We supply machine builders with modules that they bolt into packing and handling machines. We want to add a belt-driven linear actuator, complete with its geared AC motor, that moves a carriage along a horizontal line.

1. Volume is 400 a year. The cost to make should stay under 1,400 dollars.
2. Travel is at least 600 mm between the end stops, at 467 mm/s with a 50 kg payload. It need not hold its place with the power off.
3. Force along the travel is 630 N continuous and 1,225 N at peak.
4. The carriage bears 3,500 N downward, centred, and 6,000 N sideways at the height of the guide.
5. Customers have 0.37 kW inverters, 3 x 230 V. The motor is rated 370 W and IP54. The rest works indoors, dry, behind the machine's guard.
6. Overall room is 1,600 mm long, 300 mm wide and 190 mm high. Mass is at most 32 kg, for two fitters to lift.
7. Customers' tooling bolts to the carriage by six M8 screws in two rows 65 mm apart, each row 180 mm long with one screw in its middle. The body is fixed along its length with the nuts for 8 mm profile slots that customers stock.
8. The driven shaft comes out on the side away from the motor, to drive a second axis: 15 mm diameter, 40 mm long, for a 5 mm key to DIN 6885. The shaft line must bear 32 N m.
9. Each end gives a 24 V, normally closed limit signal at least 90 mm before the stop. The switching point can be shifted, and a sensor changed, without opening the actuator.
10. We expect 15,000 hours at rated force without opening the gearing. A failed motor must come off without disturbing the gearing.

**Design reasoning**

**What the load asks of the drive**

1. *Belt and ratio.* An AT10 belt, 32 mm wide, runs on 20-tooth pulleys: 200 mm a turn, 31.8 mm pitch radius. A four-pole motor turns at about 1,400 rpm, so 10:1 gives 140 rpm x 200 mm = 467 mm/s. The pulley needs 630 N x 0.0318 m = 20 N m, and 39 N m at peak. The motor gives 2.5 N m, so 2.5 x 10 x 0.8 = 20 N m. The 0.8 is assumed for the gearing alone and leaves no margin for friction in belt and guide.

**Fitting a 212 mm motor into 300 x 190 mm**

2. *Motor along the beam.* A motor in line with the pulley shaft loses: 91 mm to the output shaft's end, 51 mm to the far plate and 212 mm of motor make 354 mm, before any gearbox. An upright motor is taller than 190 mm by itself. A right-angle gearbox lays the motor parallel to the beam, and the width is 265 mm. It points outward, which uses spare length and leaves the beam's side slots free.

3. *Worm gearing.* A bevel pair also turns the corner, but 10:1 would need a second stage, against the cost aim. A three-start worm and a 30-tooth phosphor-bronze wheel at 33 mm centres do it in one. They are bought as a matched set. The worm does not lock itself and there is no brake, which horizontal use allows.

4. *Worm thrust.* The wheel's pitch radius is 23.1 mm, so the worm pushes with 20,000 / 23.1 = 870 N. Two 7200 B angular-contact bearings take it both ways, and the rear 6805 floats. A shim picked at assembly leaves at most 0.05 mm of end float.

**A wheel guide on an extruded beam**

5. *V-wheels on a steel slide.* A recirculating-ball rail would want a machined seat along a metre of beam, which costs more than it returns here. Four bought V-wheels run on a slide with 70 degree edges. Two share a side load: 2 x 3,000 = 6,000 N. All four take 4 x 900 = 3,600 N downward. Two studs are eccentric by 0.75 mm to take up play. A side load bends each loaded stud with 3,000 N x 12.5 mm = 38 N m; the clamped flange should lift at about 55 N m, an estimate to be tested.

6. *Beam.* The 102 x 76 mm section has about 2,700 mm² of metal: 7.4 kg in 6063. The same section in steel weighs 21 kg and takes the product over 32 kg. The belt returns through the 38 mm wide middle chamber. Three slots a side and two below take the customers' nuts; another on top holds the slide's nut strip.

**Ends that hold the belt's pull**

7. *Boxes.* Each end is a 78 mm extruded body between two 12 mm milled plates, so the shaft bores are machined in flat pieces. Belt tension presses the boxes against the beam. A pulley may be pulled with 2 x 1,225 N, or 1,225 N a plate. Four M6 screws at about 6 kN hold 4 x 6,000 x 0.15 = 3,600 N by friction.

8. *Dowels.* Each dowelled joint has two pins, one in a round hole and one in a 5 x 4.04 mm slot pointing at the first. Two round holes would bind whenever the pins' spacing strays.

9. *Shaft line.* The C45 drive shaft runs in two 6202 bearings, and the wheel's hub slides on it with a key. No coupling is needed, but four bearings then share one line, so every joint between them is located by a pilot or by dowels. At the 15 mm keyed section about 12 mm remains round: 16 x 32,000 / (π x 12³) = 94 MPa, and 115 MPa at the 39 N m peak.

**Tensioning an open belt under the carriage**

10. *Clamps.* Seven teeth at each end lie in a toothed steel plate under an aluminium block: 1,225 / 7 = 175 N a tooth, plus the belt's preload, still to be set and checked. An M6 jack screw moves each clamp through 9 mm. The lock screws lie under the carriage's top plate, which keeps that face clear, but tooling, plate and an end cap must come off to retension.

**Stopping before the stop**

11. *Signals and buffers.* A steel cam on the carriage passes 1.5 mm above inductive sensors with a 3 mm range. It covers them over the last 106 mm at one end and 104 mm at the other. The brackets slide in the beam's slot, and each lead ends in its own plug in the middle slot. Rubber buffers make the final stop.

**Making 400 a year**

- Extruded and milled: beam and box bodies in 6063. Buffers are extruded and cut.
- Milled: slide in 100Cr6, with only its V edges hardened and then ground; plates, carriage and clamp blocks in 6061; clamp plates in 42CrMo4.
- Turned: shafts, wheel hub, covers, adapter and flanges. Pulleys are turned from toothed bar, which saves hobbing.
- Sand-cast: gear case in A356. If a die cost 20,000 dollars, it would add 25 dollars apiece over two years.
- Moulded: wheel covers in PA6 and end caps in TPU. One wheel-cover moulding, drilled left or right, serves all four wheels.
- Cut from sheet: cam, pulley flanges and gaskets.
- Bought: motor without its drive-end shield, worm set, guide wheels, belt, bearings, seals, sensors and plugs. The made motor flange serves as the missing shield.

**Assembly and service**

1. Push the nut strip and slot nuts into the beam, and screw down the slide.
2. Fit the wheels to the carriage base, roll it on and set the eccentrics.
3. Screw on the bare box bodies from inside, then fit pulleys, shafts and side plates.
4. Thread, clamp and tension the belt, then lock the clamps.
5. Fit wheel covers, top plate, end caps, cam and sensors.
6. Build the gearbox, set the worm's end float, fill with oil and test for leaks. Add the motor.
7. Slide the geared motor on the shaft and fix it with four long M5 bolts.

For service, the motor comes off by four screws in the flange's lugs; the gearbox stays closed. Its cable plugs in under the terminal box.

**Check against the brief**

1. Cost: not costed, so 1,400 dollars is not shown; purchase prices and machining times must be added up before release. The cast case, toothed bar and shared moulding serve it.
2. Travel: met, 690 mm between buffers. Only 480 mm lies between the switching points as set; moving the brackets outward trades stopping distance for stroke, up to 510 mm with 90 mm left at each end. Speed: met, 467 mm/s at 50 Hz. Payload: met when centred, 50 kg is 490 N against 3,600 N at the wheels.
3. Continuous 630 N: not shown, and short once belt and guide friction come off the 20 N m. Work out all losses before release; the worm set must beat 0.8 by enough to cover them. Peak 1,225 N: to be tested. It needs 4.9 N m from the motor, about twice its rated torque, and puts 39 N m on a shaft line asked to bear 32. Customers must say whether their inverters give the 3.4 A it takes.
4. Downward 3,500 N: to be tested. Centred, it is just under the wheels' 3,600 N, but the V flanks turn part of it into side force on the same wheels, and an offset load lowers the limit. Sideways 6,000 N: not met. It equals the wheels' rating, and their preload and the payload's weight use part of that. Before release the guide needs larger V-wheels and studs, rated for either load with preload, payload and the flanks' side force counted in; they may widen the carriage and add cost. The model still has the present, smaller V-wheels and studs.
5. Supply and power: met, 370 W at 3 x 230 V. IP54: to be tested at the joint between motor and made flange.
6. Room: met, 1,444 x 265 x 166 mm. Mass: met by estimate, planned at 26 kg and nearer 28.5 kg when the pieces are added up.
7. Tooling holes and slots: met, six M8 on 180 x 65 mm and 8.2 mm slot openings.
8. Output shaft: met, 15 x 40 mm with its keyway. 32 N m: to be tested. It puts 94 MPa of torsion in the shaft's ends, and the belt also bends the shaft at the pulley. Work out its fatigue there at 39 N m, and thicken it if it falls short. The motor supplies only 20 N m continuously for both axes.
9. Limit signals: met, 104 mm at the worse end, and both sensors change from outside.
10. 15,000 hours: to be tested. The thrust bearings are estimated at over 20,000 hours under thrust; their radial load, the wheel's wear, the oil and the seals are still to be worked out. Motor change: met, by four screws with the gearbox closed.

design.py (build123d, millimetres) builds the pieces and their assembly, and ends with product, the parts list, where each made piece names the folder of its shop programs. Its other words: bodies: what moves as one, the first standing still; joins: how the copies of a body hold; joints: a tree, each at 0 in the pose drawn; flexible: thin and springy; stops: copies that meet at the end of a range; couples: gears, screws, belts and cables; cables: drawn only; order: each copy with the way it comes from, and how far; show: about six seconds of the product at work; stands: false if it is held, hung or bolted down; mounted: what a wall, door or bench holds; in_place: wound, tied or threaded where it sits; carries: the load of its use; yearly: how many are made in a year; spec: the ratings, loads, sizes and flows of such a product; lead: screwed in along its way; drives: what moves each axis; tools: tool points with their payload. Part 1 of 3:

FILE: design.py
"""Belt-driven V-guide linear axis with a worm-geared AC motor."""
import math
from functools import cache

from build123d import *


# Beam: x runs from its idler end, z from its underside
BEAM_L, BEAM_W, BEAM_H, BEAM_R = 1010, 102, 76, 1.5
SLOT_NECK, SLOT_LIP, SLOT_W, SLOT_DEPTH = 8.2, 2.2, 16.5, 9  # profile slot 8, for drop-in hammer nuts
SIDE_SLOTS = (20, 40, 60)
FOOT_SLOT_Y = 30
TOP_NECK, TOP_LIP, TOP_SLOT_W, TOP_SLOT_DEPTH = 7.5, 2.5, 13, 9.5  # for the slide's nut strip
WEB, BELT_ROOM, SKIN, BOSS_H = 2, 19, 3.5, 14
PORT_Y, PORT_Z, PORT_D, PORT_THREAD = 32, (31, 60), 6.75, 22  # screw ports, tapped M8 at both ends
PORT_SCREW_L = 35  # with low heads, which the pulleys' flanges pass
PIN_Y = 24  # two dowels locate each end box
ROOF_HOLE_X, ROOF_HOLE_D = BEAM_L - 20, 11
SLOT_FLOOR = BEAM_W / 2 - SLOT_DEPTH
SEAT_DEPTH = 1  # the slide's seat, whose shoulders back up its screws

# Slide, with 70 degree V edges
V_Z, V_APEX, V_ANGLE, V_HALF, V_TIP = 87.5, 22, 35, 2.5, 21.5
V_SLOPE = math.tan(math.radians(V_ANGLE))
SLIDE_L, SLIDE_FOOT, SLIDE_R, SLIDE_DROP = BEAM_L - 2, 24, 0.5, V_Z - BEAM_H + SEAT_DEPTH
SLIDE_HOLES, SLIDE_SINK = [90 * k for k in range(-5, 6)], 7.5
CHASE_W, CHASE_DEPTH = 20, 1.5  # along its top, under the belt, for the clamp plates' keels
STRIP_L, STRIP_W, STRIP_T = 960, 12, 6

# End boxes: sizes from the pulley's axis
BOX_L, BOX_H, BOX_R, AXIS_Z = 111, 120, 2, 63.5
BODY_W, PLATE_T, PLATE_EDGE = 78, 12, 1.2
BOX_TOP = BOX_H - AXIS_Z
BOX_SLOT_X, END_SLOTS = 36, (20 - AXIS_Z, 100 - AXIS_Z)
LABEL_W, LABEL_DEPTH = 24, 0.5
ROOM_L, ROOM_H, ROOM_R = 80, 84, 3
BOX_SCREWS = [(0, 48.5), (-47.5, 11.5), (47.5, 11.5), (0, -49)]
BOX_THREAD = 13
BOX_DOWELS = [(-49, -57), (49, -57)]
WINDOW_W, WINDOW_H, WINDOW_R = 38, 10, 3.5
IDLER_X, DRIVE_X = -BOX_L / 2, BEAM_L + BOX_L / 2
BUFFER_Z, BUFFER_L = 112, 20
KEY_NECK, KEY_HEAD, KEY_LIP, KEY_DEPTH = 3.5, 6, 2, 5  # the buffer's groove
INNER_SLOT_W = 13  # narrower, under that groove
COVER_D, COVER_T, COVER_HUB, COVER_CIRCLE, COVER_GAP = 80, 4, 44, 30, 0.5
BEARING_Y = 36
CBORE = {4: (4.5, 8, 4.3), 5: (5.5, 9.5, 5.3), 6: (6.6, 11, 6.5), 8: (9, 14, 8.3)}  # ISO 4762: hole, counterbore, depth
PITCH = {3: 0.5, 4: 0.7, 5: 0.8, 6: 1, 8: 1.25, 10: 1.5}
DOWEL_D, DOWEL_L, DOWEL_HOLE = 4, 12, 7
FIT = 0.02  # play of a pilot, off the shaft
DOWEL_SLOT_L, DOWEL_SLOT_W = 5, DOWEL_D + 2 * FIT  # for the second ISO 2338 dowel of a pair
GRIP = 0.01  # interference of a bearing's inner ring on its ground k5 seat
END_FLOAT = 0.1  # keeps covers and spacers from loading the bearings

# Belt and pulleys: AT10
BELT_PITCH, BELT_W, BELT_BACK, TOOTH_H, TOOTH_TIP, TOOTH_FLANK = 10, 32, 2, 2.5, 5, 25
TEETH = 20
PITCH_R = TEETH * BELT_PITCH / (2 * math.pi)
PULLEY_R, PULLEY_W, PULLEY_BORE = 30.9, 34, 18
GAP_PLAY, GAP_MOUTH_R, GAP_ROOT_R = 0.4, 1, 0.4  # the normal AT10 gap
FLANGE_D, FLANGE_BORE, FLANGE_T, FLANGE_CIRCLE = 68, 30, 1.5, 23
SHAFT_D, SHAFT_OUT, SHAFT_COLLAR = 15, 40, 21
PULLEY_KEYWAY, HUB_KEYWAY = PULLEY_BORE / 2 + 2.8, SHAFT_D / 2 + 2.3  # DIN 6885
CLIP_GROOVE, CLIP_W = 17, 1.3  # DIN 471
AXLE_L, AXLE_COLLAR = 101, 20
B6202, B7200, B6805 = (15, 35, 11, 21.4), (10, 30, 9, 18), (25, 37, 7, 28.8)  # bore, outside, width, inner ring
IDLER_BORE = B6202[1] - 0.02  # N7: these outer rings turn under the belt's pull

# Carriage: sizes from the middle of its underside
CARRIAGE_X, CARRIAGE_Z = 503, 100
CARRIAGE_L, CARRIAGE_W, BASE_T, TOP_T, CAP_T = 264, 120, 17, 13.5, 8
TOP_SCREWS = [(0, 0)] + [(i * 107.5, j * 45) for i in (-1, 1) for j in (-1, 1)]
LOAD_HOLES = [(i * 90, j * 32.5) for i in (-1, 0, 1) for j in (-1, 1)]
TOP_DOWELS = [(-115, -18), (115, 18)]
PEG_Y, PEG_D, PEG_L, PEG_Z, PEG_PLAY, PEG_BARB = 30, 8, 7, BASE_T / 2, 0.1, 0.25
PRY_Y, PRY_W, PRY_DEPTH = 52, 8, 1.5  # notches for a blade under each end cap
CAP_WALL, CAP_CHAMFER, CAP_RIB, CAP_RIBS = 2.5, 3, 1.2, (-45, -15, 15, 45)
DRAFT = 1
TRAVEL = (BUFFER_L + CARRIAGE_L / 2 + CAP_T - CARRIAGE_X, BEAM_L - BUFFER_L - CARRIAGE_L / 2 - CAP_T - CARRIAGE_X)

# Belt clamps
FIRST_TOOTH, CLAMP_TEETH = 6, 7
CLAMP_FROM, CLAMP_NOSE, CLAMP_WIDE, CLAMP_TO = 3.5, 13, 48.5, 71  # the belt is cut flush with the inner end; the side rails run past the fifth tooth
CLAMP_W, TONGUE_W, CLAMP_T, CLAMP_R = 49, 36, 4, 3  # the tongue reaches between the wheels
KEEL_W, KEEL_H = CHASE_W - 2, 1.2  # under the plate, it stiffens the tongue
CLAMP_IN, CLAMP_OUT = 3, 6  # each clamp's stroke, to tighten and to slacken
CLAMP_Z = AXIS_Z + PULLEY_R - CARRIAGE_Z
CLAMP_SCREWS, CLAMP_SINK = [(x, y) for x in (21, 41) for y in (-20.5, 20.5)], 2.1
GROOVE_W, GROOVE_L, GROOVE_R, GROOVE_DEPTH, GROOVE_FLANK = 5.2, 36, 2.1, 2.5, 30
WING_W, WING_T, LEDGE_Z, NOSE_Z = 70, 5, 7.5, -0.5
BAY_FROM, BAY_WIDE, BAY_TO, BAY_R, BAY_PLAY = 7, 58, 84, 4, 0.5
WING_SCREW = (32, 30)
WING_SLOT = (WING_SCREW[0] - CLAMP_OUT, WING_SCREW[0] + CLAMP_IN)
JACK_L, JACK_THREAD = 30, 11

# V-wheels, bought on their studs: sizes from the plane of the V
WHEEL_X, WHEEL_D, WHEEL_W, WHEEL_ROOT, WHEEL_RELIEF, WHEEL_INNER = 85, 34, 15, 13.52, 13.2, 19
WHEEL_Y = V_APEX + 13.5
STUD_D, STUD_TOP, STUD_THREAD, STUD_AF, STUD_FLANGE, ECCENTRIC = 10, 29, 11, 22, 4.5, 0.75
WHEEL_DROP = CARRIAGE_Z - V_Z
NUT_BORE, NUT_FLOOR, NUT_H = 26, 5, 8.4  # a socket draws the nut to 33 N m; the flange then lifts at 55 N m, and 6000 N sideways gives 38
LOCK_WASHER = (10.7, 21, 2.5)

# Cap seals: sizes from the wheel's axis and the carriage's underside, y outward
HOOD_L, HOOD_BACK, HOOD_FRONT, HOOD_CHAMFER, HOOD_H, HOOD_WALL, HOOD_FLOOR = 60, 22, -18, 18, 23.2, 1.8, 1.4
HOOD_MOUTH, HOOD_LIP = -12.5, -15.6
EAR_L, EAR_FROM, EAR_TO, EAR_T = 49, 6, 24, 2.5
EAR_SCREWS = [(-20, 19.5), (20, 19.5)]
FELT_X, FELT_T, FELT_FROM, FELT_TO, FELT_PRESS, FELT_RIB = 22.8, 5, -17, -2, 1, 1.5
OILER_D, OILER_HOLE, OILER_AT = 3, 2.9, (16, 17.7, -12.5)

# Cam and sensors
CAM_L, CAM_T, CAM_R, CAM_LIP, CAM_RAMP, CAM_RAMP_ANGLE, CAM_FOOT = 180, 1.5, 1.5, 10, 10, 20, 76
CAM_H = CARRIAGE_Z + BASE_T + TOP_T - CAM_FOOT
CAM_RAMP_W, CAM_KINK = 6, 87
CAM_SCREWS, CAM_SLOT = (-78, 0, 78), 7.5  # upright slots set the 1.5 mm gap to the sensors
BRACKETS_X, BRACKET_L, BRACKET_H, BRACKET_T, BRACKET_Z = (178, 832), 68, 26, 6, 62
BRACKET_SCREWS = [(-26, -2), (26, -2)]
SENSOR_L, SENSOR_H, SENSOR_T, SENSOR_AT = 28, 16, 10.3, (1, 4.5)
SENSOR_HOLES = [(-11.1, 5.15), (11.1, -5.15)]  # V3 switch pattern
LEAD_X, LEAD_D, LEAD_SLEEVE = -8, 3, 9
LEAD_CURL, LEAD_LOW = 7, 38
PLUG_X, PLUG_D, PLUG_GRIP, PLUG_SLEEVE, PLUG_NOSE = 25, 9, 22, 8, 7  # each lead's own plug lies in the middle slot

# Worm gearbox: x along the worm, y up, z along the wheel's axis
GEAR_Y = 105
# The worm set is a gear maker's matched pair. Its flanks meet on lines, at 335 MPa under 630 N and 470 under 1225 N; CuSn12Ni bears 520 (ISO/TS 14521)
CENTRES = 33
NORMAL_MODULE, STARTS, WHEEL_TEETH, HELIX, NORMAL_PRESSURE, BACKLASH = 1.5, 3, 30, 13.15, 20, 0.12
MODULE = NORMAL_MODULE / math.cos(math.radians(HELIX))
FLANK_SLOPE = math.tan(math.radians(NORMAL_PRESSURE)) / math.cos(math.radians(HELIX))
WORM_D, LEAD = 2 * CENTRES - MODULE * WHEEL_TEETH, STARTS * MODULE * math.pi
WORM_L, WORM_BORE, WORM_HUB, WORM_HUB_L = 26, 10, 15.6, 10
WORM_KEY = (3, 18, WORM_BORE / 2 - 1.8, 0)  # width, length, floor, middle
# Two 7200 B bearings, back to back, take the worm's 870 N of thrust both ways (L10 over 20 000 h at 1400 rpm); the rear 6805 floats
THRUST_TO = -WORM_L / 2 - WORM_HUB_L
THRUST_FROM = THRUST_TO - 2 * B7200[2]
RING_GROOVE, RING_T = 31.4, 1.2  # DIN 472
SHIM = (22, 29.9, 0.5)  # DIN 988; its thickness is picked at assembly to leave the thrust bearings 0.05 of end float at most
WORM_FRONT, NUT_PITCH, NUT_RELIEF, THIN_NUT_H = -47.5, 0.75, 8.8, 5
WORM_NECK, WORM_COLLAR, SLEEVE_FROM, COLLAR_FROM, REAR_BEARING, REAR_FLOAT, WORM_END = 16, 28, 20.5, 33, 37, 0.5, 52.5
SOCKET_FLOOR, CHIP_ROOM, CHIP_ROOM_D = 23.5, 6, 19.5
RIM_D, RIM_W, RIM_BORE, RIM_SHRINK = 50.5, 14, 30, 0.05  # the rim is shrunk on a knurled seat
HUB_D, HUB_STEP, HUB_COLLAR, HUB_COLLAR_T, HUB_BEARING = 25, 28, 34, 3, 17
DRUM_D, DRUM_W, DRUM_BORE, TUBE_D, CAST_DRAFT = 76, 46, 52, 42, 1.5
SWELL_D, SWELL_FROM = 48, 24  # the tube swells before the motor's flange
CASE_FRONT, CASE_REAR, FRONT_T, REAR_T, REAR_D, CAST_R = -48, 47, 6, 10, 68, 2
COVER_ROOM = DRUM_D + 2
LOBE_D, LUG, LUG_D, LUG_BLEND = 49, 19.5, 11, 4.5
GASKET_T = 0.5
SIDE_FACE, SIDE_END, PILOT_D, PILOT_DEPTH, LIP_D = 31, 33, 46, 2.2, 29
BOLT_CIRCLE = 32
THROUGH_BOLTS, SIDE_SCREWS, MOUNT_SCREWS = (0, 180, 240, 300), (30, 150, 270), (60, 120, 210, 330)  # degrees
MOUNT_D, MOUNT_L, MOUNT_BORE, MOUNT_SEAT = 85, GEAR_Y - SIDE_FACE - BEAM_W / 2, 26, 12
END_T, END_CROWN, END_CROWN_D = 4, 1, 44
FLANGE_BOLT_R, FLANGE_BOLTS, FLANGE_THREAD = 29, (55, 125, 235, 305), 12  # from inside the motor flange into the case
MOTOR_FACE, MOTOR_PILOT = 55, 45
HUB_SEAL, WORM_SEAL = (25, 35, 7), (25, 32, 4)

# Motor, IEC frame 71, bought without its drive-end shield (IM B9): x from the face of the motor flange, which is made as that shield
MOTOR_L, MOTOR_D, FRAME_D, FRAME_BORE, SHIELD_D, NECK_L = 212, 138, 112, 104, 106, 10
MOTOR_SHAFT_D, MOTOR_SHAFT_L = 14, 30
FRAME_FROM, FRAME_TO, COWL_FROM, FIN_FROM, FIN_T, FIN_PITCH = 26, 152, 147, 36, 2.5, 11.5
PACK_FROM, PACK_TO, AIR_GAP_D, MOTOR_BEARINGS = 54, 124, 62, (5, 154)
TIE_R, TIE_LUG, TIE_TIP, TIE_FROM, TIE_BLEND = 62, 11, 68, 14, 3.2
BAND_D, BAND_FROM = 115, 20
FRAME_SPIGOT, SHIELD_WALL, SHIELD_BORE, SHIELD_SEAT = 4, 4, 20, 14
TERMINAL_X, TERMINAL_L, TERMINAL_FOOT, TERMINAL_SEAM, TERMINAL_TOP, LID_L = 84, 76, 48, 83, 108, 66
ENTRY_X, ENTRY_Z = 70, 17
POWER_ENTRY = (ENTRY_X, TERMINAL_L / 2, TERMINAL_X - 20)  # under the terminal box

UP, DOWN = (Align.CENTER, Align.CENTER, Align.MIN), (Align.CENTER, Align.CENTER, Align.MAX)


def polar(radius, angles):
    return [(radius * math.cos(math.radians(a)), radius * math.sin(math.radians(a))) for a in angles]


def at(points, z):
    return Locations(*[(x, y, z) for x, y in points])


def facing(origin, normal):
    """A place on a face whose outward normal is given."""
    return Plane(origin, z_dir=normal).location


def outline(points, plane=Plane.XY):
    with BuildSketch(plane) as sketch:
        Polygon(*points, align=None)
    return sketch.sketch


def half_section(points):
    """Radius and height of a round piece about Z."""
    return outline(points, Plane.XZ)


def hole(d, depth):
    Cylinder(d / 2, depth, align=DOWN, mode=Mode.SUBTRACT)


def lead_in(d, size=0.5):
    Cone(d / 2, d / 2 + size, size, align=DOWN, mode=Mode.SUBTRACT)


def tapped(size, depth):
    """A blind thread, drilled two pitches deeper."""
    hole(size, depth)
    hole(size - PITCH[size], depth + 2 * PITCH[size])


def counterbored(size, through, depth=None):
    clear, head, usual = CBORE[size]
    hole(clear, through)
    hole(head, depth or usual)


def countersunk_m4(through):
    hole(4.5, through)
    lead_in(4.5, 2.25)


def t_slot(neck=SLOT_NECK, lip=SLOT_LIP, width=SLOT_W, depth=SLOT_DEPTH):
    """A T-slot in a face that looks along +y."""
    side = [(neck / 2, 1), (neck / 2, -lip), (width / 2, -lip), (width / 2, -depth)]
    Polygon(*[(-x, y) for x, y in side], *side[::-1], align=None, mode=Mode.SUBTRACT)


def keyway(width, length, floor, z):
    """A shaft's keyway on its +x side, to DIN 6885."""
    with BuildSketch(Plane.YZ.offset(floor)) as sketch:
        with Locations((0, z)):
            SlotOverall(length, width, rotation=90)
    return sketch.sketch


def heading(start, end):
    return math.degrees(math.atan2(end[1] - start[1], end[0] - start[0]))


def dowel_slot(pins, plane=Plane.XY):
    """The first dowel of a pair places a piece by a hole; the second keeps it from turning, in this slot, which points at the first."""
    with BuildSketch(plane) as sketch:
        with Locations(pins[1]):
            SlotOverall(DOWEL_SLOT_L, DOWEL_SLOT_W, rotation=heading(*pins))
    return sketch.sketch


def hexagon(across, z):
    with BuildSketch(Plane.XY.offset(z)) as sketch:
        RegularPolygon(across / 2, 6, major_radius=False)
    return sketch.sketch


# ---------------------------------------------------------------- beam and slide

PORTS = [(s * PORT_Y, z) for s in (-1, 1) for z in PORT_Z]
PINS = [(s * PIN_Y, PORT_Z[1]) for s in (-1, 1)]
BEAM_ENDS = [(0, -1), (BEAM_L, 1)]  # place, outward way
ROOF_HOLES = [(ROOF_HOLE_X, s * PORT_Y) for s in (-1, 1)]


def beam_section():
    inner, outer = BELT_ROOM + WEB, SLOT_FLOOR - WEB
    housing, roof = TOP_SLOT_W / 2 + WEB, BEAM_H - SKIN
    levels = [SLOT_DEPTH + WEB, *[z + s * BOSS_H / 2 for z in PORT_Z for s in (-1, 1)], roof]
    with BuildSketch() as rooms:
        half = [(BELT_ROOM, SKIN), (BELT_ROOM, roof), (housing, roof), (housing, BEAM_H - SEAT_DEPTH - TOP_SLOT_DEPTH - WEB)]
        Polygon(*half, *[(-y, z) for y, z in half[::-1]], align=None)
        for low, high in zip(levels[::2], levels[1::2]):
            with Locations(*[(s * (inner + outer) / 2, (low + high) / 2) for s in (-1, 1)]):
                Rectangle(outer - inner, high - low)
        fillet(rooms.vertices(), BEAM_R)
    with BuildSketch() as section:
        with Locations((0, BEAM_H / 2)):
            RectangleRounded(BEAM_W, BEAM_H, BEAM_R)
        with Locations((0, BEAM_H)):
            Rectangle(SLIDE_FOOT + 0.4, 2 * SEAT_DEPTH, mode=Mode.SUBTRACT)
        with Locations((0, BEAM_H - SEAT_DEPTH)):
            t_slot(TOP_NECK, TOP_LIP, TOP_SLOT_W, TOP_SLOT_DEPTH)
        with Locations(*[Pos(s * FOOT_SLOT_Y, 0) * Rot(Z=180) for s in (-1, 1)],
                       *[Pos(s * BEAM_W / 2, z) * Rot(Z=-90 * s) for s in (-1, 1) for z in SIDE_SLOTS]):
            t_slot()
        add(rooms.sketch, mode=Mode.SUBTRACT)
        with Locations(*PORTS):
            Circle(PORT_D / 2, mode=Mode.SUBTRACT)
    return section.sketch


def make_beam():
    with BuildPart() as beam:
        extrude(Plane.YZ * beam_section(), BEAM_L, dir=(1, 0, 0))
        with Locations(*[facing((x, y, z), (way, 0, 0)) for x, way in BEAM_ENDS for y, z in PORTS]):
            hole(8, PORT_THREAD)
        with Locations(*[facing((x, y, z), (way, 0, 0)) for x, way in BEAM_ENDS for y, z in PINS]):
            hole(DOWEL_D, DOWEL_HOLE)
            lead_in(DOWEL_D)
        with at(ROOF_HOLES, BEAM_H):
            hole(ROOF_HOLE_D, SKIN)
    return beam.part


def make_slide():  # only the two V edges are hardened; the body stays soft
    shoulder, land = V_APEX - V_HALF / V_SLOPE, (V_APEX - V_TIP) * V_SLOPE
    half = [(SLIDE_FOOT / 2, -SLIDE_DROP), (SLIDE_FOOT / 2, -V_HALF), (shoulder, -V_HALF), (V_TIP, -land), (V_TIP, land), (shoulder, V_HALF), (CHASE_W / 2, V_HALF), (CHASE_W / 2, V_HALF - CHASE_DEPTH)]
    with BuildPart() as slide:
        with BuildSketch(Plane.YZ) as section:
            Polygon(*half, *[(-y, z) for y, z in half[::-1]], align=None)
            fillet(section.vertices().group_by(Axis.Y)[1].sort_by(Axis.X)[1:3], SLIDE_R)
            fillet(section.vertices().group_by(Axis.Y)[-2], SLIDE_R)
        extrude(amount=SLIDE_L / 2, both=True)
        with at([(x, 0) for x in SLIDE_HOLES], V_HALF):
            counterbored(6, V_HALF + SLIDE_DROP, SLIDE_SINK)
    return slide.part


def make_nut_strip():
    with BuildPart() as strip:
        Box(STRIP_L, STRIP_W, STRIP_T, align=DOWN)
        with at([(x, 0) for x in SLIDE_HOLES], 0):
            hole(6, STRIP_T)
    return strip.part


# ---------------------------------------------------------------- end boxes

def box_section():
    """The box body seen from the side; the beam lies toward +x."""
    with BuildSketch() as section:
        with Locations((0, BOX_H / 2 - AXIS_Z)):
            RectangleRounded(BOX_L, BOX_H, BOX_R)
        RectangleRounded(ROOM_L, ROOM_H, ROOM_R, mode=Mode.SUBTRACT)
        with Locations(*[Pos(s * BOX_SLOT_X, BOX_TOP) for s in (-1, 1)], *[Pos(s * BOX_SLOT_X, -AXIS_Z) * Rot(Z=180) for s in (-1, 1)],
                       *[Pos(-BOX_L / 2, z) * Rot(Z=90) for z in END_SLOTS]):
            t_slot()
        with Locations(Pos(BOX_L / 2, END_SLOTS[1]) * Rot(Z=-90)):
            t_slot(width=INNER_SLOT_W)
        with Locations(Pos(BOX_L / 2, BUFFER_Z - AXIS_Z) * Rot(Z=-90)):
            t_slot(KEY_NECK, KEY_LIP, KEY_HEAD, KEY_DEPTH)
        with Locations((0, BOX_TOP)):
            Rectangle(LABEL_W, 2 * LABEL_DEPTH, mode=Mode.SUBTRACT)
        with Locations(*BOX_SCREWS):
            Circle(2.5, mode=Mode.SUBTRACT)
    return section.sketch


BOX_PORTS, BOX_PINS = ([(y, z - AXIS_Z) for y, z in places] for places in (PORTS, PINS))
BOX_WALL = (BOX_L - ROOM_L) / 2


def make_box_body():
    with BuildPart() as body:
        extrude(Plane.XZ * box_section(), BODY_W / 2, both=True)
        with Locations(*[facing((x, s * BODY_W / 2, z), (0, s, 0)) for s in (-1, 1) for x, z in BOX_SCREWS]):
            hole(6, BOX_THREAD)
        with Locations(*[facing((x, s * BODY_W / 2, z), (0, s, 0)) for s in (-1, 1) for x, z in BOX_DOWELS]):
            hole(DOWEL_D, DOWEL_HOLE)
        with BuildSketch(Plane.YZ.offset(BOX_L / 2)):
            with Locations((0, PULLEY_R), (0, -PULLEY_R)):
                RectangleRounded(WINDOW_W, WINDOW_H, WINDOW_R)
        extrude(amount=-BOX_WALL - 1, mode=Mode.SUBTRACT)
        with Locations(*[facing((BOX_L / 2, y, z), (1, 0, 0)) for y, z in BOX_PORTS]):
            hole(CBORE[8][0], BOX_WALL)
        with Locations(facing((BOX_L / 2, *BOX_PINS[0]), (1, 0, 0))):
            hole(DOWEL_D, DOWEL_HOLE)
            lead_in(DOWEL_D)
        extrude(dowel_slot(BOX_PINS, Plane.YZ.offset(BOX_L / 2)), -DOWEL_HOLE, mode=Mode.SUBTRACT)
    return body.part


def buffer_section():
    neck, head = KEY_NECK / 2 - 0.1, KEY_HEAD / 2 - 0.1
    foot = [(0, neck), (-KEY_LIP, neck), (-KEY_LIP, head), (0.2 - KEY_DEPTH, head)]
    return [(0, -7), (BUFFER_L, -7), (BUFFER_L, 2), (BUFFER_L - 1, 3), (0, 5), *foot, *[(x, -z) for x, z in foot[::-1]]]


def make_buffer():
    with BuildPart() as buffer:
        extrude(outline(buffer_section(), Plane.XZ), BODY_W / 2 - 0.1, both=True)
    return buffer.part


@cache
def side_plate():
    """What the four side plates share; z runs outward from the box body."""
    with BuildPart() as plate:
        with BuildSketch():
            with Locations((0, BOX_H / 2 - AXIS_Z)):
                RectangleRounded(BOX_L, BOX_H, BOX_R)
        extrude(amount=PLATE_T)
        chamfer(plate.edges().group_by(Axis.Z)[-1], PLATE_EDGE)
        with at(BOX_SCREWS, PLATE_T):
            counterbored(6, PLATE_T)
        with Locations(facing((*BOX_DOWELS[0], 0), (0, 0, -1))):
            hole(DOWEL_D, DOWEL_HOLE)
        extrude(dowel_slot(BOX_DOWELS), DOWEL_HOLE, mode=Mode.SUBTRACT)
    return plate.part


def make_idler_plate():
    with BuildPart() as plate:
        add(side_plate())
        with Locations((0, 0, PLATE_T), facing((0, 0, 0), (0, 0, -1))):
            hole(SHAFT_D, PLATE_T)
            lead_in(SHAFT_D, 1)
    return plate.part


COVER_SCREWS = polar(COVER_CIRCLE, (90, 210, 330))
BOSS_Z = BEARING_Y - BODY_W / 2


def make_output_plate():
    with BuildPart() as plate:
        add(side_plate())
        with Locations((0, 0, PLATE_T)):
            hole(COVER_D + 2 * COVER_GAP, COVER_T)
            hole(COVER_HUB, PLATE_T)
        with Locations((0, 0, PLATE_T - COVER_T)):
            lead_in(COVER_HUB)
        with at(COVER_SCREWS, PLATE_T):
            hole(4, PLATE_T)
    return plate.part


def make_input_plate():
    with BuildPart() as plate:
        add(side_plate())
        Cylinder(COVER_HUB / 2, -BOSS_Z, align=DOWN)
        with Locations((0, 0, PLATE_T)):
            hole(B6202[1], PLATE_T - BOSS_Z)
            hole(PILOT_D, PILOT_DEPTH)
            lead_in(PILOT_D)
        with Locations(facing((0, 0, BOSS_Z), (0, 0, -1))):
            lead_in(B6202[1])
        with at(polar(BOLT_CIRCLE, MOUNT_SCREWS), PLATE_T):
            hole(5, PLATE_T)
    return plate.part


def bearing_cover_profile():
    seat, hub, rim, back = B6202[1] / 2, COVER_HUB / 2 - FIT, COVER_D / 2, PLATE_T - COVER_T
    bore = SHAFT_D / 2 + 0.5
    inside = [(seat + 0.5, BOSS_Z), (seat, BOSS_Z + 0.5), (seat, back), (13, back), (13, back + 0.5), (bore, back + 0.5), (bore, PLATE_T)]
    return [(hub - 0.5, BOSS_Z), (hub, BOSS_Z + 0.5), (hub, back), (rim, back), (rim, PLATE_T - 0.5), (rim - 0.5, PLATE_T)], inside


def make_bearing_cover():
    outside, inside = bearing_cover_profile()
    with BuildPart() as cover:
        revolve(half_section(outside + inside[::-1]), Axis.Z)
        with at(COVER_SCREWS, PLATE_T):
            countersunk_m4(COVER_T)
    return cover.part


# ---------------------------------------------------------------- pulleys, shafts and belt

TOOTH_ROOT = TOOTH_TIP + 2 * TOOTH_H * math.tan(math.radians(TOOTH_FLANK))


def pulley_section():
    floor, half = PULLEY_R - TOOTH_H, (TOOTH_TIP + GAP_PLAY) / 2
    mouth = (TOOTH_ROOT + GAP_PLAY) / 2
    with BuildSketch() as section:
        Circle(PULLEY_R)
        with PolarLocations(0, TEETH):
            Polygon((floor, -half), (PULLEY_R, -mouth), (PULLEY_R + 1, 0), (PULLEY_R, mouth), (floor, half), align=None, mode=Mode.SUBTRACT)
        fillet([v for v in section.vertices() if math.hypot(v.X, v.Y) > PULLEY_R - 1], GAP_MOUTH_R)
        fillet([v for v in section.vertices() if math.hypot(v.X, v.Y) < floor + 1], GAP_ROOT_R)
    return section.sketch


FLANGE_SCREWS = polar(FLANGE_CIRCLE, (60, 180, 300))


def pulley(bore):
    with BuildPart() as wheel:
        extrude(pulley_section(), PULLEY_W / 2, both=True)
        for s in (-1, 1):
            with Locations(facing((0, 0, s * PULLEY_W / 2), (0, 0, s))):
                hole(bore, PULLEY_W)
                lead_in(bore)
            with Locations(*[facing((x, y, s * PULLEY_W / 2), (0, 0, s)) for x, y in FLANGE_SCREWS]):
                tapped(4, 8)
    return wheel.part


def make_drive_pulley():
    with BuildPart() as wheel:
        add(pulley(PULLEY_BORE))
        Box(PULLEY_KEYWAY, 6, PULLEY_W, align=(Align.MIN, Align.CENTER, Align.CENTER), mode=Mode.SUBTRACT)  # DIN 6885, 6 x 6
    return wheel.part


def make_idler_pulley():
    return pulley(IDLER_BORE)


def make_pulley_flange():
    with BuildPart() as flange:
        with BuildSketch():
            Circle(FLANGE_D / 2)
            Circle(FLANGE_BORE / 2, mode=Mode.SUBTRACT)
            with Locations(*FLANGE_SCREWS):
                Circle(2.25, mode=Mode.SUBTRACT)
        extrude(amount=FLANGE_T)
    return flange.part


SHAFT_FROM, SHAFT_TO = -GEAR_Y - SIDE_END, BEAM_W / 2 + SHAFT_OUT
SHAFT_KEYS = [(5, 40, SHAFT_D / 2 - 3, -GEAR_Y), (6, 28, PULLEY_BORE / 2 - 3.5, 0), (5, 28, SHAFT_D / 2 - 3, SHAFT_TO - SHAFT_OUT / 2)]  # width, length, floor, middle


def drive_shaft_profile():
    r, end, seat, half, far = (SHAFT_D + GRIP) / 2, SHAFT_D / 2 - FIT / 2, PULLEY_BORE / 2 - FIT / 2, PULLEY_W / 2, BEARING_Y + B6202[2]
    return [(0, SHAFT_FROM), (end - 1, SHAFT_FROM), (end, SHAFT_FROM + 1), (end, -far - 1), (r, -far), (r, -BEARING_Y), (SHAFT_COLLAR / 2, -BEARING_Y), (SHAFT_COLLAR / 2, -half),
            (seat, -half), (seat, half), (CLIP_GROOVE / 2, half), (CLIP_GROOVE / 2, half + CLIP_W), (seat, half + CLIP_W), (seat, BEARING_Y - 0.4), (seat - 0.4, BEARING_Y),
            (r, BEARING_Y), (r, far), (end, far + 1), (end, SHAFT_TO - 1), (end - 1, SHAFT_TO), (0, SHAFT_TO)]


def make_drive_shaft():
    with BuildPart() as shaft:
        revolve(half_section(drive_shaft_profile()), Axis.Z)
        for key in SHAFT_KEYS:
            extrude(keyway(*key), SHAFT_D, mode=Mode.SUBTRACT)
    return shaft.part


def idler_axle_profile():
    r, end, collar = SHAFT_D / 2, SHAFT_D / 2 - FIT / 2, PULLEY_W / 2 - B6202[2]
    half = [(AXLE_COLLAR / 2, collar), (r, collar), (r, PULLEY_W / 2), (end, PULLEY_W / 2 + 1), (end, AXLE_L / 2 - 0.8), (end - 0.8, AXLE_L / 2), (0, AXLE_L / 2)]
    return [(x, -z) for x, z in half[::-1]] + half


def make_idler_axle():
    with BuildPart() as axle:
        revolve(half_section(idler_axle_profile()), Axis.Z)
    return axle.part


def ring(bore, outside, width):
    with BuildPart() as part:
        Cylinder(outside / 2, width, align=UP)
        Cylinder(bore / 2, width, align=UP, mode=Mode.SUBTRACT)
    return part.part


IDLER_SPACER = (SHAFT_D + 0.2, AXLE_COLLAR, (BODY_W - PULLEY_W) / 2 - END_FLOAT)


def make_idler_spacer():
    return ring(*IDLER_SPACER)


SPAN = DRIVE_X - IDLER_X
BELT_LENGTH = 2 * SPAN + TEETH * BELT_PITCH
BELT_START = CARRIAGE_X + FIRST_TOOTH - IDLER_X
DRIVE_TURN = -90 - (BELT_START - SPAN) % BELT_PITCH * 360 / (TEETH * BELT_PITCH)
IDLER_TURN = 90 - (BELT_START - 2 * FIRST_TOOTH) % BELT_PITCH * 360 / (TEETH * BELT_PITCH)


def on_belt(s, along, r):
    """A corner of the tooth that lies s along the pitch line from the top of the idler; the tooth keeps its shape round the pulleys."""
    lap, s = divmod(s % BELT_LENGTH, BELT_LENGTH / 2)
    turn, way = max(s - SPAN, 0) / PITCH_R, 1 - 2 * lap
    return lap * SPAN + way * (min(s, SPAN) + r * math.sin(turn) + along * math.cos(turn)), way * (r * math.cos(turn) - along * math.sin(turn))


def make_belt():
    root, tip = PULLEY_R + 0.03, PULLEY_R + 0.03 - TOOTH_H
    middles = [BELT_START + BELT_PITCH * k for k in range(round((BELT_LENGTH - 2 * FIRST_TOOTH) / BELT_PITCH) + 1)]
    teeth = [on_belt(s, ds, r) for s in middles for ds, r in ((-TOOTH_ROOT / 2, root), (-TOOTH_TIP / 2, tip), (TOOTH_TIP / 2, tip), (TOOTH_ROOT / 2, root))]
    with BuildPart() as belt:
        with BuildSketch(Plane.XZ):
            with Locations((SPAN / 2, 0)):
                SlotCenterToCenter(SPAN, 2 * (PULLEY_R + BELT_BACK))
            Polygon(*teeth[::-1], align=None, mode=Mode.SUBTRACT)
        extrude(amount=BELT_W / 2, both=True)
    return belt.part


# ---------------------------------------------------------------- carriage

WHEELS = [(i * WHEEL_X, j * WHEEL_Y) for j in (-1, 1) for i in (-1, 1)]
HOOD_SCREWS = [(x + ex, y + math.copysign(ey, y)) for x, y in WHEELS for ex, ey in EAR_SCREWS]
WING_SCREWS = [(i * WING_SCREW[0], j * WING_SCREW[1]) for i in (-1, 1) for j in (-1, 1)]
BAYS = [(BAY_WIDE, WING_W + 2 * BAY_PLAY, LEDGE_Z), (BAY_WIDE, CLAMP_W + BAY_PLAY, 0), (BAY_TO, TONGUE_W + BAY_PLAY, 0)]  # end, width, floor
JACK_BORE = CARRIAGE_L / 2 - BAY_TO - JACK_THREAD


def make_carriage_base():
    with BuildPart() as base:
        Box(CARRIAGE_L, CARRIAGE_W, BASE_T, align=UP)
        for end, width, floor in BAYS:  # for the clamps
            with BuildSketch(Plane.XY.offset(floor)):
                with GridLocations(BAY_FROM + end, 0, 2, 1):
                    RectangleRounded(end - BAY_FROM, width, BAY_R)
            extrude(amount=BASE_T, mode=Mode.SUBTRACT)
        with at(WHEELS, BASE_T):
            hole(STUD_D, BASE_T)
            hole(NUT_BORE, BASE_T - NUT_FLOOR)
        with at(TOP_SCREWS, BASE_T):
            hole(8, BASE_T)
        with at(WING_SCREWS, LEDGE_Z):
            hole(5, LEDGE_Z)
        with at(TOP_DOWELS, BASE_T):
            hole(DOWEL_D, DOWEL_HOLE)
        with Locations(*[facing((x, y, 0), (0, 0, -1)) for x, y in HOOD_SCREWS]):
            tapped(3, 7)
        with Locations(*[facing((x, y, 0), (0, 0, -1)) for x, y in WHEELS]):
            lead_in(STUD_D)
        with Locations(*[facing((s * CARRIAGE_L / 2, 0, PEG_Z), (s, 0, 0)) for s in (-1, 1)]):
            hole(CBORE[6][1], JACK_BORE)
            hole(6, JACK_BORE + JACK_THREAD)
        with Locations(*[facing((s * CARRIAGE_L / 2, y, PEG_Z), (s, 0, 0)) for s in (-1, 1) for y in (-PEG_Y, PEG_Y)]):
            hole(PEG_D, PEG_L + 1)
            lead_in(PEG_D)
    return base.part


def make_carriage_plate():
    with BuildPart() as plate:
        Box(CARRIAGE_L, CARRIAGE_W, TOP_T, align=UP)
        with at(TOP_SCREWS, TOP_T):
            counterbored(8, TOP_T)
        with at(LOAD_HOLES, TOP_T):
            hole(8, TOP_T)  # M8 on 180 x 65
        with Locations(facing((*TOP_DOWELS[0], 0), (0, 0, -1))):
            hole(DOWEL_D, DOWEL_HOLE)
        extrude(dowel_slot(TOP_DOWELS), DOWEL_HOLE, mode=Mode.SUBTRACT)
        with Locations(*[facing((x, -CARRIAGE_W / 2, TOP_T / 2), (0, -1, 0)) for x in CAM_SCREWS]):
            tapped(5, 10)
    return plate.part


CAP_H = BASE_T + TOP_T


def end_cap_outside():
    with BuildPart() as cap:
        with BuildSketch():
            Rectangle(CARRIAGE_W, CAP_H)
        extrude(amount=CAP_T, taper=DRAFT)
        chamfer(cap.edges().group_by(Axis.Z)[-1].filter_by(Axis.Y), CAP_CHAMFER)
    return cap.part


def make_end_cap():
    pegs = [(y, PEG_Z - CAP_H / 2) for y in (-PEG_Y, PEG_Y)]
    floor = CAP_T - CAP_WALL
    edges = [CAP_WALL + 1 - CARRIAGE_W / 2 - CAP_RIB / 2, *CAP_RIBS, CARRIAGE_W / 2 - CAP_WALL - 1 + CAP_RIB / 2]
    with BuildPart() as cap:
        add(end_cap_outside())
        for a, b in zip(edges, edges[1:]):  # ribbed back
            with BuildSketch():
                with Locations(((a + b) / 2, 0)):
                    RectangleRounded(b - a - CAP_RIB, CAP_H - 2 * CAP_WALL, 0.7)
            extrude(amount=floor, taper=DRAFT, mode=Mode.SUBTRACT)
        with BuildSketch():
            with Locations(*[(s * PRY_Y, -CAP_H / 2) for s in (-1, 1)]):
                Rectangle(PRY_W, 2 * CAP_WALL + 1)
        extrude(amount=PRY_DEPTH, taper=DRAFT, mode=Mode.SUBTRACT)
        r = (PEG_D - PEG_PLAY) / 2
        barbs = [point for z in (1.5 - PEG_L, 4 - PEG_L) for point in ((r, z - 0.4), (r + PEG_BARB, z), (r + PEG_BARB, z + 0.8), (r, z + 1.2))]
        peg = half_section([(r - 1.5, -PEG_L), (r - 0.5, -PEG_L), *barbs, (r, 0), (r + 0.1, floor), (r - 1.7, floor)])
        with at(pegs, 0):
            add(revolve(peg, Axis.Z, mode=Mode.PRIVATE))
    return cap.part


GROOVES = [(FIRST_TOOTH - GROOVE_W / 2, 2 * GROOVE_W, GROOVE_L),  # place, width, length; the first runs out of the plate's inner end
           *[(x, GROOVE_W, GROOVE_L if x <= CLAMP_WIDE else TONGUE_W + 2 * GROOVE_W) for x in (FIRST_TOOTH + BELT_PITCH * k for k in range(1, CLAMP_TEETH))]]
CHANNEL_W = BELT_W + 0.6


def clamp_plan(start, width):
    with BuildSketch() as plan:
        half = [(start, -width / 2), (CLAMP_WIDE, -width / 2), (CLAMP_WIDE, -TONGUE_W / 2), (CLAMP_TO, -TONGUE_W / 2)]
        Polygon(*half, *[(x, -y) for x, y in half[::-1]], align=None)
        fillet(plan.vertices(), CLAMP_R)
    return plan.sketch


def make_clamp_plate():
    with BuildPart() as plate:
        extrude(clamp_plan(CLAMP_FROM, CLAMP_W), -CLAMP_T)
        with Locations((CLAMP_FROM, 0, -CLAMP_T)):
            Box(CLAMP_TO - CLAMP_FROM, KEEL_W, KEEL_H, align=(Align.MIN, Align.CENTER, Align.MAX))
        for x, width, length in GROOVES:
            with BuildSketch(Plane.XY.offset(-GROOVE_DEPTH)):
                with Locations((x, 0)):
                    RectangleRounded(width, length, GROOVE_R)
            extrude(amount=GROOVE_DEPTH, taper=-GROOVE_FLANK, mode=Mode.SUBTRACT)
        with at(CLAMP_SCREWS, 0):
            hole(4, CLAMP_T)
    return plate.part


def make_clamp_block():
    with BuildPart() as block:
        extrude(Pos(Z=CLAMP_Z) * clamp_plan(CLAMP_FROM, CLAMP_W), LEDGE_Z - CLAMP_Z)
        with Locations((CLAMP_NOSE, 0, NOSE_Z)):
            Box(CLAMP_NOSE, CLAMP_W, BASE_T, align=(Align.MAX, Align.CENTER, Align.MIN), mode=Mode.SUBTRACT)
        with BuildSketch(Plane.XY.offset(LEDGE_Z)):
            add(clamp_plan(CLAMP_NOSE, WING_W))
            with Locations(*[(sum(WING_SLOT) / 2, s * WING_SCREW[1]) for s in (-1, 1)]):
                SlotCenterToCenter(CLAMP_IN + CLAMP_OUT, CBORE[5][0], mode=Mode.SUBTRACT)
        extrude(amount=WING_T)
        with Locations((0, 0, CLAMP_Z)):
            Box(CLAMP_TO, CHANNEL_W, BELT_BACK, align=(Align.MIN, Align.CENTER, Align.MIN), mode=Mode.SUBTRACT)
        with at(CLAMP_SCREWS, LEDGE_Z + WING_T):
            counterbored(4, LEDGE_Z + WING_T - CLAMP_Z, CLAMP_SINK)
    return block.part


def hood_plan(inset, front):
    x, y, cut = HOOD_L / 2 - inset, HOOD_BACK - inset, HOOD_CHAMFER - inset * (2 - math.sqrt(2))
    return outline([(-x, front), (x, front), (x, y - cut), (x - cut, y), (cut - x, y), (-x, y - cut)])


def cap_seal_outside():
    with BuildPart() as hood:
        extrude(hood_plan(0, HOOD_FRONT), HOOD_H, dir=(0, 0, -1), taper=DRAFT)
        with BuildSketch():
            with Locations((0, (EAR_FROM + EAR_TO) / 2)):
                RectangleRounded(EAR_L, EAR_TO - EAR_FROM, 2)
        extrude(amount=-EAR_T, taper=DRAFT)
    return hood.part


def cap_seal_moulding():
    depth = HOOD_H - HOOD_FLOOR
    with BuildPart() as hood:
        add(cap_seal_outside())
        extrude(hood_plan(HOOD_WALL, HOOD_FRONT - 5), depth, dir=(0, 0, -1), taper=DRAFT, mode=Mode.SUBTRACT)
        extrude(outline([(-HOOD_L, HOOD_FRONT - 5), (HOOD_L, HOOD_FRONT - 5), (HOOD_L, HOOD_MOUTH + 0.3), (-HOOD_L, HOOD_MOUTH + 0.3)]), -HOOD_LIP, dir=(0, 0, -1), taper=DRAFT, mode=Mode.SUBTRACT)
        for s in (-1, 1):  # pockets for the felts
            wall = HOOD_L / 2 - 1
            rib = [(FELT_X - FELT_RIB, HOOD_MOUTH), (FELT_X, HOOD_MOUTH), (FELT_X, FELT_TO), (wall, FELT_TO), (wall, FELT_TO + FELT_RIB), (FELT_X - FELT_RIB, FELT_TO + FELT_RIB)]
            extrude(outline([(s * x, y) for x, y in rib][::s], Plane.XY.offset(-depth)), depth - 5, dir=(0, 0, 1), taper=DRAFT / 2)
        with at(EAR_SCREWS, 0):
            hole(3.4, EAR_T)
    return hood.part


OILER_WAY = (math.sqrt(0.5), math.sqrt(0.5), 0)


def make_cap_seal():
    with BuildPart() as hood:
        add(cap_seal_moulding())
        with Locations(facing(Vector(OILER_AT) + Vector(OILER_WAY), OILER_WAY)):
            hole(OILER_HOLE, HOOD_WALL + 2)
    return hood.part


def make_left_cap_seal():
    """The same moulding, drilled on its other chamfer: every oiler then faces its end of the carriage, clear of the cam."""
    with BuildPart() as hood:
        add(mirror(make_cap_seal(), Plane.YZ, mode=Mode.PRIVATE))
    return hood.part


def felt_section():
    apex, foot = V_APEX - WHEEL_Y - FELT_PRESS, HOOD_FLOOR - HOOD_H
    mouth = (apex - FELT_FROM) * V_SLOPE
    return [(FELT_FROM, foot), (FELT_TO, foot), (FELT_TO, 0), (FELT_FROM, 0), (FELT_FROM, mouth - WHEEL_DROP), (apex, -WHEEL_DROP), (FELT_FROM, -mouth - WHEEL_DROP)]


def make_felt():
    with BuildPart() as felt:
        extrude(outline(felt_section()), FELT_T, dir=(0, 0, 1))
    return felt.part


def make_cam():
    """z = 0 is the underside of its lip, y = 0 the face on the carriage."""
    bend = CAM_R + CAM_T
    with BuildPart() as cam:
        with BuildSketch(Plane.YZ) as angle:
            Polygon((0, 0), (0, CAM_H), (-CAM_T, CAM_H), (-CAM_T, CAM_T), (-CAM_LIP, CAM_T), (-CAM_LIP, 0), align=None)
            fillet(angle.vertices().sort_by_distance((0, 0))[0], bend)
            fillet(angle.vertices().sort_by_distance((-CAM_T, CAM_T))[0], CAM_R)
        extrude(amount=CAM_L / 2, both=True)
        with Locations(*[(s * (CAM_KINK + CAM_L / 2), -CAM_LIP, 0) for s in (-1, 1)]):
            Box(CAM_L, CAM_LIP, 2 * CAM_T + CAM_R, align=(Align.CENTER, Align.MIN, Align.MIN), mode=Mode.SUBTRACT)
        with BuildPart(mode=Mode.PRIVATE) as tab:
            with BuildSketch(Plane.XZ.offset(CAM_LIP - CAM_RAMP_W)):
                with BuildLine():
                    turn = CenterArc((CAM_KINK, bend), bend, -90, CAM_RAMP_ANGLE)
                    under = PolarLine(turn @ 1, CAM_RAMP, CAM_RAMP_ANGLE)
                    back = CenterArc((CAM_KINK, bend), CAM_R, -90, CAM_RAMP_ANGLE)
                    over = PolarLine(back @ 1, CAM_RAMP, CAM_RAMP_ANGLE)
                    Line(under @ 1, over @ 1)
                    Line(turn @ 0, back @ 0)
                make_face()
            extrude(amount=CAM_RAMP_W)
            mirror(about=Plane.YZ)
        add(tab.part)
        with BuildSketch(Plane.XZ):
            with Locations(*[(x, CAM_H - TOP_T / 2) for x in CAM_SCREWS]):
                SlotOverall(CAM_SLOT, CBORE[5][0], rotation=90)
        extrude(amount=CAM_T, mode=Mode.SUBTRACT)
    return cam.part


SENSOR_SCREWS = [(x + SENSOR_AT[0], y + SENSOR_AT[1]) for x, y in SENSOR_HOLES]


def make_sensor_bracket():
    with BuildPart() as bracket:
        Box(BRACKET_L, BRACKET_H, BRACKET_T, align=UP)
        with at(BRACKET_SCREWS, BRACKET_T):
            hole(CBORE[5][0], BRACKET_T)
        with at(SENSOR_SCREWS, BRACKET_T):
            hole(3, BRACKET_T)
    return bracket.part


# ---------------------------------------------------------------- worm gearbox

LUGS = [(i * LUG, j * LUG) for i in (-1, 1) for j in (-1, 1)]
ALONG_WORM = Plane((0, CENTRES, 0), x_dir=(0, 0, -1), z_dir=(1, 0, 0))


def lobes():
    """Outline of the end cover and of the flange under it."""
    with BuildSketch() as sketch:
        Circle(LOBE_D / 2)
        with Locations(*LUGS):
            Circle(LUG_D / 2)
        fillet([v for v in sketch.vertices() if abs(math.hypot(v.X, v.Y) - LOBE_D / 2) < 0.01 and abs(v.Y) > 1], LUG_BLEND)
    return sketch.sketch


def case_body(stock=0):
    """Drum, worm tube and motor flange as cast, with stock on the drum's faces."""
    half, r = DRUM_W / 2 + stock, DRUM_D / 2
    crown = DRUM_W / 2 * math.tan(math.radians(CAST_DRAFT))
    edge = r - stock * math.tan(math.radians(CAST_DRAFT))
    with BuildPart() as body:
        revolve(half_section([(0, -half), (edge, -half), (r + crown, 0), (edge, half), (0, half)]), Axis.Z)
        with BuildSketch(Plane.XY.shift_origin((0, CENTRES, 0))) as tube:
            front, rear = CASE_FRONT + FRONT_T, CASE_REAR - REAR_T
            slope = (SWELL_D - TUBE_D) / 2
            Polygon((CASE_FRONT, 0), (CASE_REAR, 0), (CASE_REAR, REAR_D / 2), (rear, REAR_D / 2), (rear, SWELL_D / 2), (SWELL_FROM, SWELL_D / 2), (SWELL_FROM - slope, TUBE_D / 2),
                    (front, TUBE_D / 2), (front, LOBE_D / 2), (CASE_FRONT, LOBE_D / 2), align=None)
            fillet([v for v in tube.vertices() if min(abs(v.Y - d / 2) for d in (TUBE_D, SWELL_D)) < 0.01], CAST_R - 0.1)
        revolve(axis=Axis((0, CENTRES, 0), (1, 0, 0)))
        with BuildSketch(ALONG_WORM.offset(CASE_REAR - REAR_T)):  # web between drum and flange
            Circle(REAR_D / 2)
            with Locations((0, -REAR_D / 2)):
                Rectangle(DRUM_W - 1, REAR_D - 10, mode=Mode.INTERSECT)
        extrude(amount=-CASE_REAR / 2)
    return body.part

def make_gear_case():
    with BuildPart() as case:
        add(case_body())
        extrude(ALONG_WORM.offset(CASE_FRONT) * lobes(), FRONT_T, dir=(1, 0, 0))
        for s in (-1, 1):
            with Locations(facing((0, 0, s * DRUM_W / 2), (0, 0, s))):
                Cylinder(COVER_ROOM / 2, REAR_D, align=UP, mode=Mode.SUBTRACT)
                hole(DRUM_BORE, DRUM_W)
                lead_in(DRUM_BORE)
            with Locations(*[facing((x, y, s * DRUM_W / 2), (0, 0, s)) for x, y in polar(BOLT_CIRCLE, SIDE_SCREWS)]):
                tapped(4, 9)
        with at(polar(BOLT_CIRCLE, THROUGH_BOLTS), DRUM_W / 2):
            hole(CBORE[5][0], DRUM_W)
        with Locations(ALONG_WORM.offset(CASE_REAR)):
            hole(B7200[1], CASE_REAR - CASE_FRONT)
            hole(B6805[1], CASE_REAR - REAR_BEARING + 1)
            lead_in(B6805[1])
            with Locations(*polar(FLANGE_BOLT_R, FLANGE_BOLTS)):
                tapped(5, FLANGE_THREAD)
        with Locations(ALONG_WORM.offset(THRUST_TO + RING_T)):
            hole(RING_GROOVE, CLIP_W)
        with Locations(ALONG_WORM.offset(CASE_FRONT).location * Rot(X=180)):
            lead_in(B7200[1])
            with Locations(*LUGS):
                hole(4, FRONT_T)
        with Locations(facing((0, -DRUM_D / 2 - 1, 0), (0, -1, 0))):  # M8 x 1 for the oil plug
            hole(8, DRUM_D / 2 - DRUM_BORE / 2 + 3)
    return case.part


def side_cover_profile():
    pilot, back, seat, seal, boss = DRUM_BORE / 2 - FIT, DRUM_W / 2 + GASKET_T, B6805[1] / 2, HUB_SEAL[1] / 2, PILOT_D / 2 - FIT
    outside = [(pilot - 0.5, HUB_BEARING), (pilot, HUB_BEARING + 0.5), (pilot, back), (DRUM_D / 2, back), (DRUM_D / 2, SIDE_FACE - 1), (DRUM_D / 2 - 1, SIDE_FACE), (boss, SIDE_FACE), (boss, SIDE_END - 0.5), (boss - 0.5, SIDE_END)]
    floor, lip = HUB_BEARING + B6805[2] + END_FLOAT, LIP_D / 2 + 1
    inside = [(seat + 0.5, HUB_BEARING), (seat, HUB_BEARING + 0.5), (seat, floor), (lip, floor), (lip, SIDE_END - HUB_SEAL[2]), (seal, SIDE_END - HUB_SEAL[2]), (seal, SIDE_END - 0.8), (seal + 0.4, SIDE_END)]
    return outside, inside


def make_side_cover():
    outside, inside = side_cover_profile()
    with BuildPart() as cover:
        revolve(half_section(outside + inside[::-1]), Axis.Z)
        with at(polar(BOLT_CIRCLE, THROUGH_BOLTS), SIDE_FACE):
            hole(CBORE[5][0], SIDE_FACE - DRUM_W / 2)
        with at(polar(BOLT_CIRCLE, SIDE_SCREWS), SIDE_FACE):
            countersunk_m4(SIDE_FACE - DRUM_W / 2)
    return cover.part


END_SPIGOT = THRUST_FROM - SHIM[2] - CASE_FRONT + GASKET_T  # through the shim, it holds the thrust bearings against their retaining ring


def end_cover_profile():
    r, recess, crown = B7200[1] / 2 - FIT, 12, END_CROWN_D / 2
    return [(0, 0), (recess, 0), (recess, -END_SPIGOT), (r - 0.5, -END_SPIGOT), (r, 0.5 - END_SPIGOT), (r, END_T), (crown, END_T), (crown - END_CROWN, END_T + END_CROWN), (0, END_T + END_CROWN)]


def make_end_cover():
    with BuildPart() as cover:
        extrude(lobes(), END_T)
        revolve(half_section(end_cover_profile()), Axis.Z)
        with at(LUGS, END_T):
            countersunk_m4(END_T)
    return cover.part


def motor_adapter_profile():
    r, back, start, seal, floor = B6805[1] / 2 - FIT, CASE_REAR + GASKET_T, REAR_BEARING + B6805[2] + REAR_FLOAT, WORM_SEAL[1] / 2, MOTOR_FACE - 2
    outside = [(r - 0.5, start), (r, start + 0.5), (r, back), (REAR_D / 2, back), (REAR_D / 2, MOTOR_FACE - 0.8), (REAR_D / 2 - 0.8, MOTOR_FACE)]
    inside = [(LIP_D / 2 + 0.5, start), (LIP_D / 2 + 0.5, WORM_END - WORM_SEAL[2]), (seal, WORM_END - WORM_SEAL[2]), (seal, floor - 0.5), (seal + 0.3, floor), (MOTOR_PILOT / 2, floor), (MOTOR_PILOT / 2, MOTOR_FACE - 0.4), (MOTOR_PILOT / 2 + 0.4, MOTOR_FACE)]
    return outside, inside


def make_motor_adapter():
    outside, inside = motor_adapter_profile()
    with BuildPart() as adapter:
        revolve(half_section(outside + inside[::-1]), Axis.Z)
        with at(polar(FLANGE_BOLT_R, FLANGE_BOLTS), MOTOR_FACE):
            hole(CBORE[5][0], MOTOR_FACE - CASE_REAR)
    return adapter.part


def gearbox_flange_profile():
    """Its nose is the shoulder of the drive shaft's far bearing."""
    pilot, r, nose, tip = PILOT_D / 2 - FIT, MOUNT_D / 2, B6202[1] / 2 - 0.5, BOSS_Z + B6202[2] - PLATE_T + 2 * END_FLOAT
    outside = [(nose - 0.3, tip), (nose, tip + 0.3), (nose, -2), (pilot - 0.5, -2), (pilot, -1.5), (pilot, 0), (r, 0), (r, MOUNT_L - 4), (r - 4, MOUNT_L)]
    return outside, [(MOUNT_BORE / 2, tip), (MOUNT_BORE / 2, MOUNT_L - PILOT_DEPTH), (PILOT_D / 2, MOUNT_L - PILOT_DEPTH), (PILOT_D / 2, MOUNT_L - 0.4), (PILOT_D / 2 + 0.4, MOUNT_L)]


def make_gearbox_flange():
    outside, inside = gearbox_flange_profile()
    with BuildPart() as flange:
        revolve(half_section(outside + inside[::-1]), Axis.Z)
        with at(polar(BOLT_CIRCLE, MOUNT_SCREWS), MOUNT_L):
            counterbored(5, MOUNT_L, MOUNT_L - MOUNT_SEAT)
        with at(polar(BOLT_CIRCLE, THROUGH_BOLTS), MOUNT_L):
            tapped(5, 11)
    return flange.part


def gasket(shape, bore, holes):
    with BuildPart() as sheet:
        with BuildSketch():
            add(shape)
            Circle(bore / 2 + 0.2, mode=Mode.SUBTRACT)
            for d, places in holes:
                with Locations(*places):
                    Circle(d / 2, mode=Mode.SUBTRACT)
        extrude(amount=GASKET_T)
    return sheet.part


def make_side_gasket():
    return gasket(Circle(DRUM_D / 2), DRUM_BORE, [(5.5, polar(BOLT_CIRCLE, THROUGH_BOLTS)), (4.5, polar(BOLT_CIRCLE, SIDE_SCREWS))])


def make_end_gasket():
    return gasket(lobes(), B7200[1], [(4.5, LUGS)])


def make_motor_gasket():
    return gasket(Circle(REAR_D / 2), B6805[1], [(5.5, polar(FLANGE_BOLT_R, FLANGE_BOLTS))])


WORM_KEYWAY = MOTOR_SHAFT_D / 2 + 2.3


def worm_shaft_profile():
    """The nut clamps both thrust bearings and the worm against the shoulder."""
    crest, seat, relief, shoulder, sleeve = WORM_BORE / 2, (WORM_BORE + GRIP) / 2, NUT_RELIEF / 2, WORM_L / 2, (B6805[0] + GRIP) / 2
    outside = [(0, WORM_FRONT), (crest - 0.6, WORM_FRONT), (crest, WORM_FRONT + 0.6), (crest, THRUST_FROM - 0.5), (relief, THRUST_FROM - 0.5), (relief, THRUST_FROM + 1), (seat, THRUST_FROM + 1),
               (seat, shoulder - 0.5), (seat + 0.5, shoulder), (WORM_NECK / 2, shoulder), (WORM_NECK / 2, SLEEVE_FROM), (sleeve, SLEEVE_FROM), (sleeve, COLLAR_FROM), (WORM_COLLAR / 2, COLLAR_FROM),
               (WORM_COLLAR / 2, REAR_BEARING), (sleeve, REAR_BEARING), (sleeve, WORM_END - 0.6), (sleeve - 0.3, WORM_END)]
    bore, room, roof = MOTOR_SHAFT_D / 2, CHIP_ROOM_D / 2, SOCKET_FLOOR + CHIP_ROOM
    return outside, [(0, SOCKET_FLOOR), (room, SOCKET_FLOOR), (room, roof), (bore, roof), (bore, WORM_END - 0.5), (bore + 0.5, WORM_END)]


def make_worm_shaft():
    outside, inside = worm_shaft_profile()
    with BuildPart() as shaft:
        revolve(half_section(outside + inside[::-1]), Axis.Z)
        extrude(keyway(*WORM_KEY), WORM_BORE, mode=Mode.SUBTRACT)
        with Locations((0, 0, WORM_END)):
            Box(WORM_KEYWAY, 5, WORM_END - SOCKET_FLOOR - CHIP_ROOM, align=(Align.MIN, Align.CENTER, Align.MAX), mode=Mode.SUBTRACT)  # DIN 6885, 5 x 5
    return shaft.part


def wheel_hub_profile():
    r, step, seat, half, bore = (HUB_D + GRIP) / 2, HUB_STEP / 2, (RIM_BORE + RIM_SHRINK) / 2, RIM_W / 2, SHAFT_D / 2
    outside = [(r - 0.5, -SIDE_END), (r, 1 - SIDE_END), (r, -HUB_BEARING), (step, -HUB_BEARING), (step, -half - HUB_COLLAR_T), (HUB_COLLAR / 2, -half - HUB_COLLAR_T), (HUB_COLLAR / 2, -half), (seat, -half), (seat, half),
               (step, half + 2), (step, HUB_BEARING), (r, HUB_BEARING), (r, SIDE_END - 1), (r - 0.5, SIDE_END)]
    return outside, [(bore + 0.5, -SIDE_END), (bore, 0.5 - SIDE_END), (bore, SIDE_END - 0.5), (bore + 0.5, SIDE_END)]


def make_wheel_hub():
    outside, inside = wheel_hub_profile()
    with BuildPart() as hub:
        revolve(half_section(outside + inside[::-1]), Axis.Z)
        Box(HUB_KEYWAY, 5, 2 * SIDE_END, align=(Align.MIN, Align.CENTER, Align.CENTER), mode=Mode.SUBTRACT)  # DIN 6885, 5 x 5
    return hub.part


TIES = (45, 135, 225, 315)
SHIELD_FLOOR, SHIELD_END = MOTOR_BEARINGS[0] + B6202[2], FRAME_FROM + FRAME_SPIGOT


def lugged(d, blend=TIE_BLEND):
    """Outline of the motor flange at that diameter, with its four lugs."""
    with BuildSketch() as sketch:
        Circle(d / 2)
        with PolarLocations(TIE_TIP - TIE_LUG, 4, TIES[0]):
            RectangleRounded(2 * TIE_LUG, TIE_LUG, 2.5)
        fillet([v for v in sketch.vertices() if abs(math.hypot(v.X, v.Y) - d / 2) < 0.01 and abs(v.Y) > 1], blend)
    return sketch.sketch
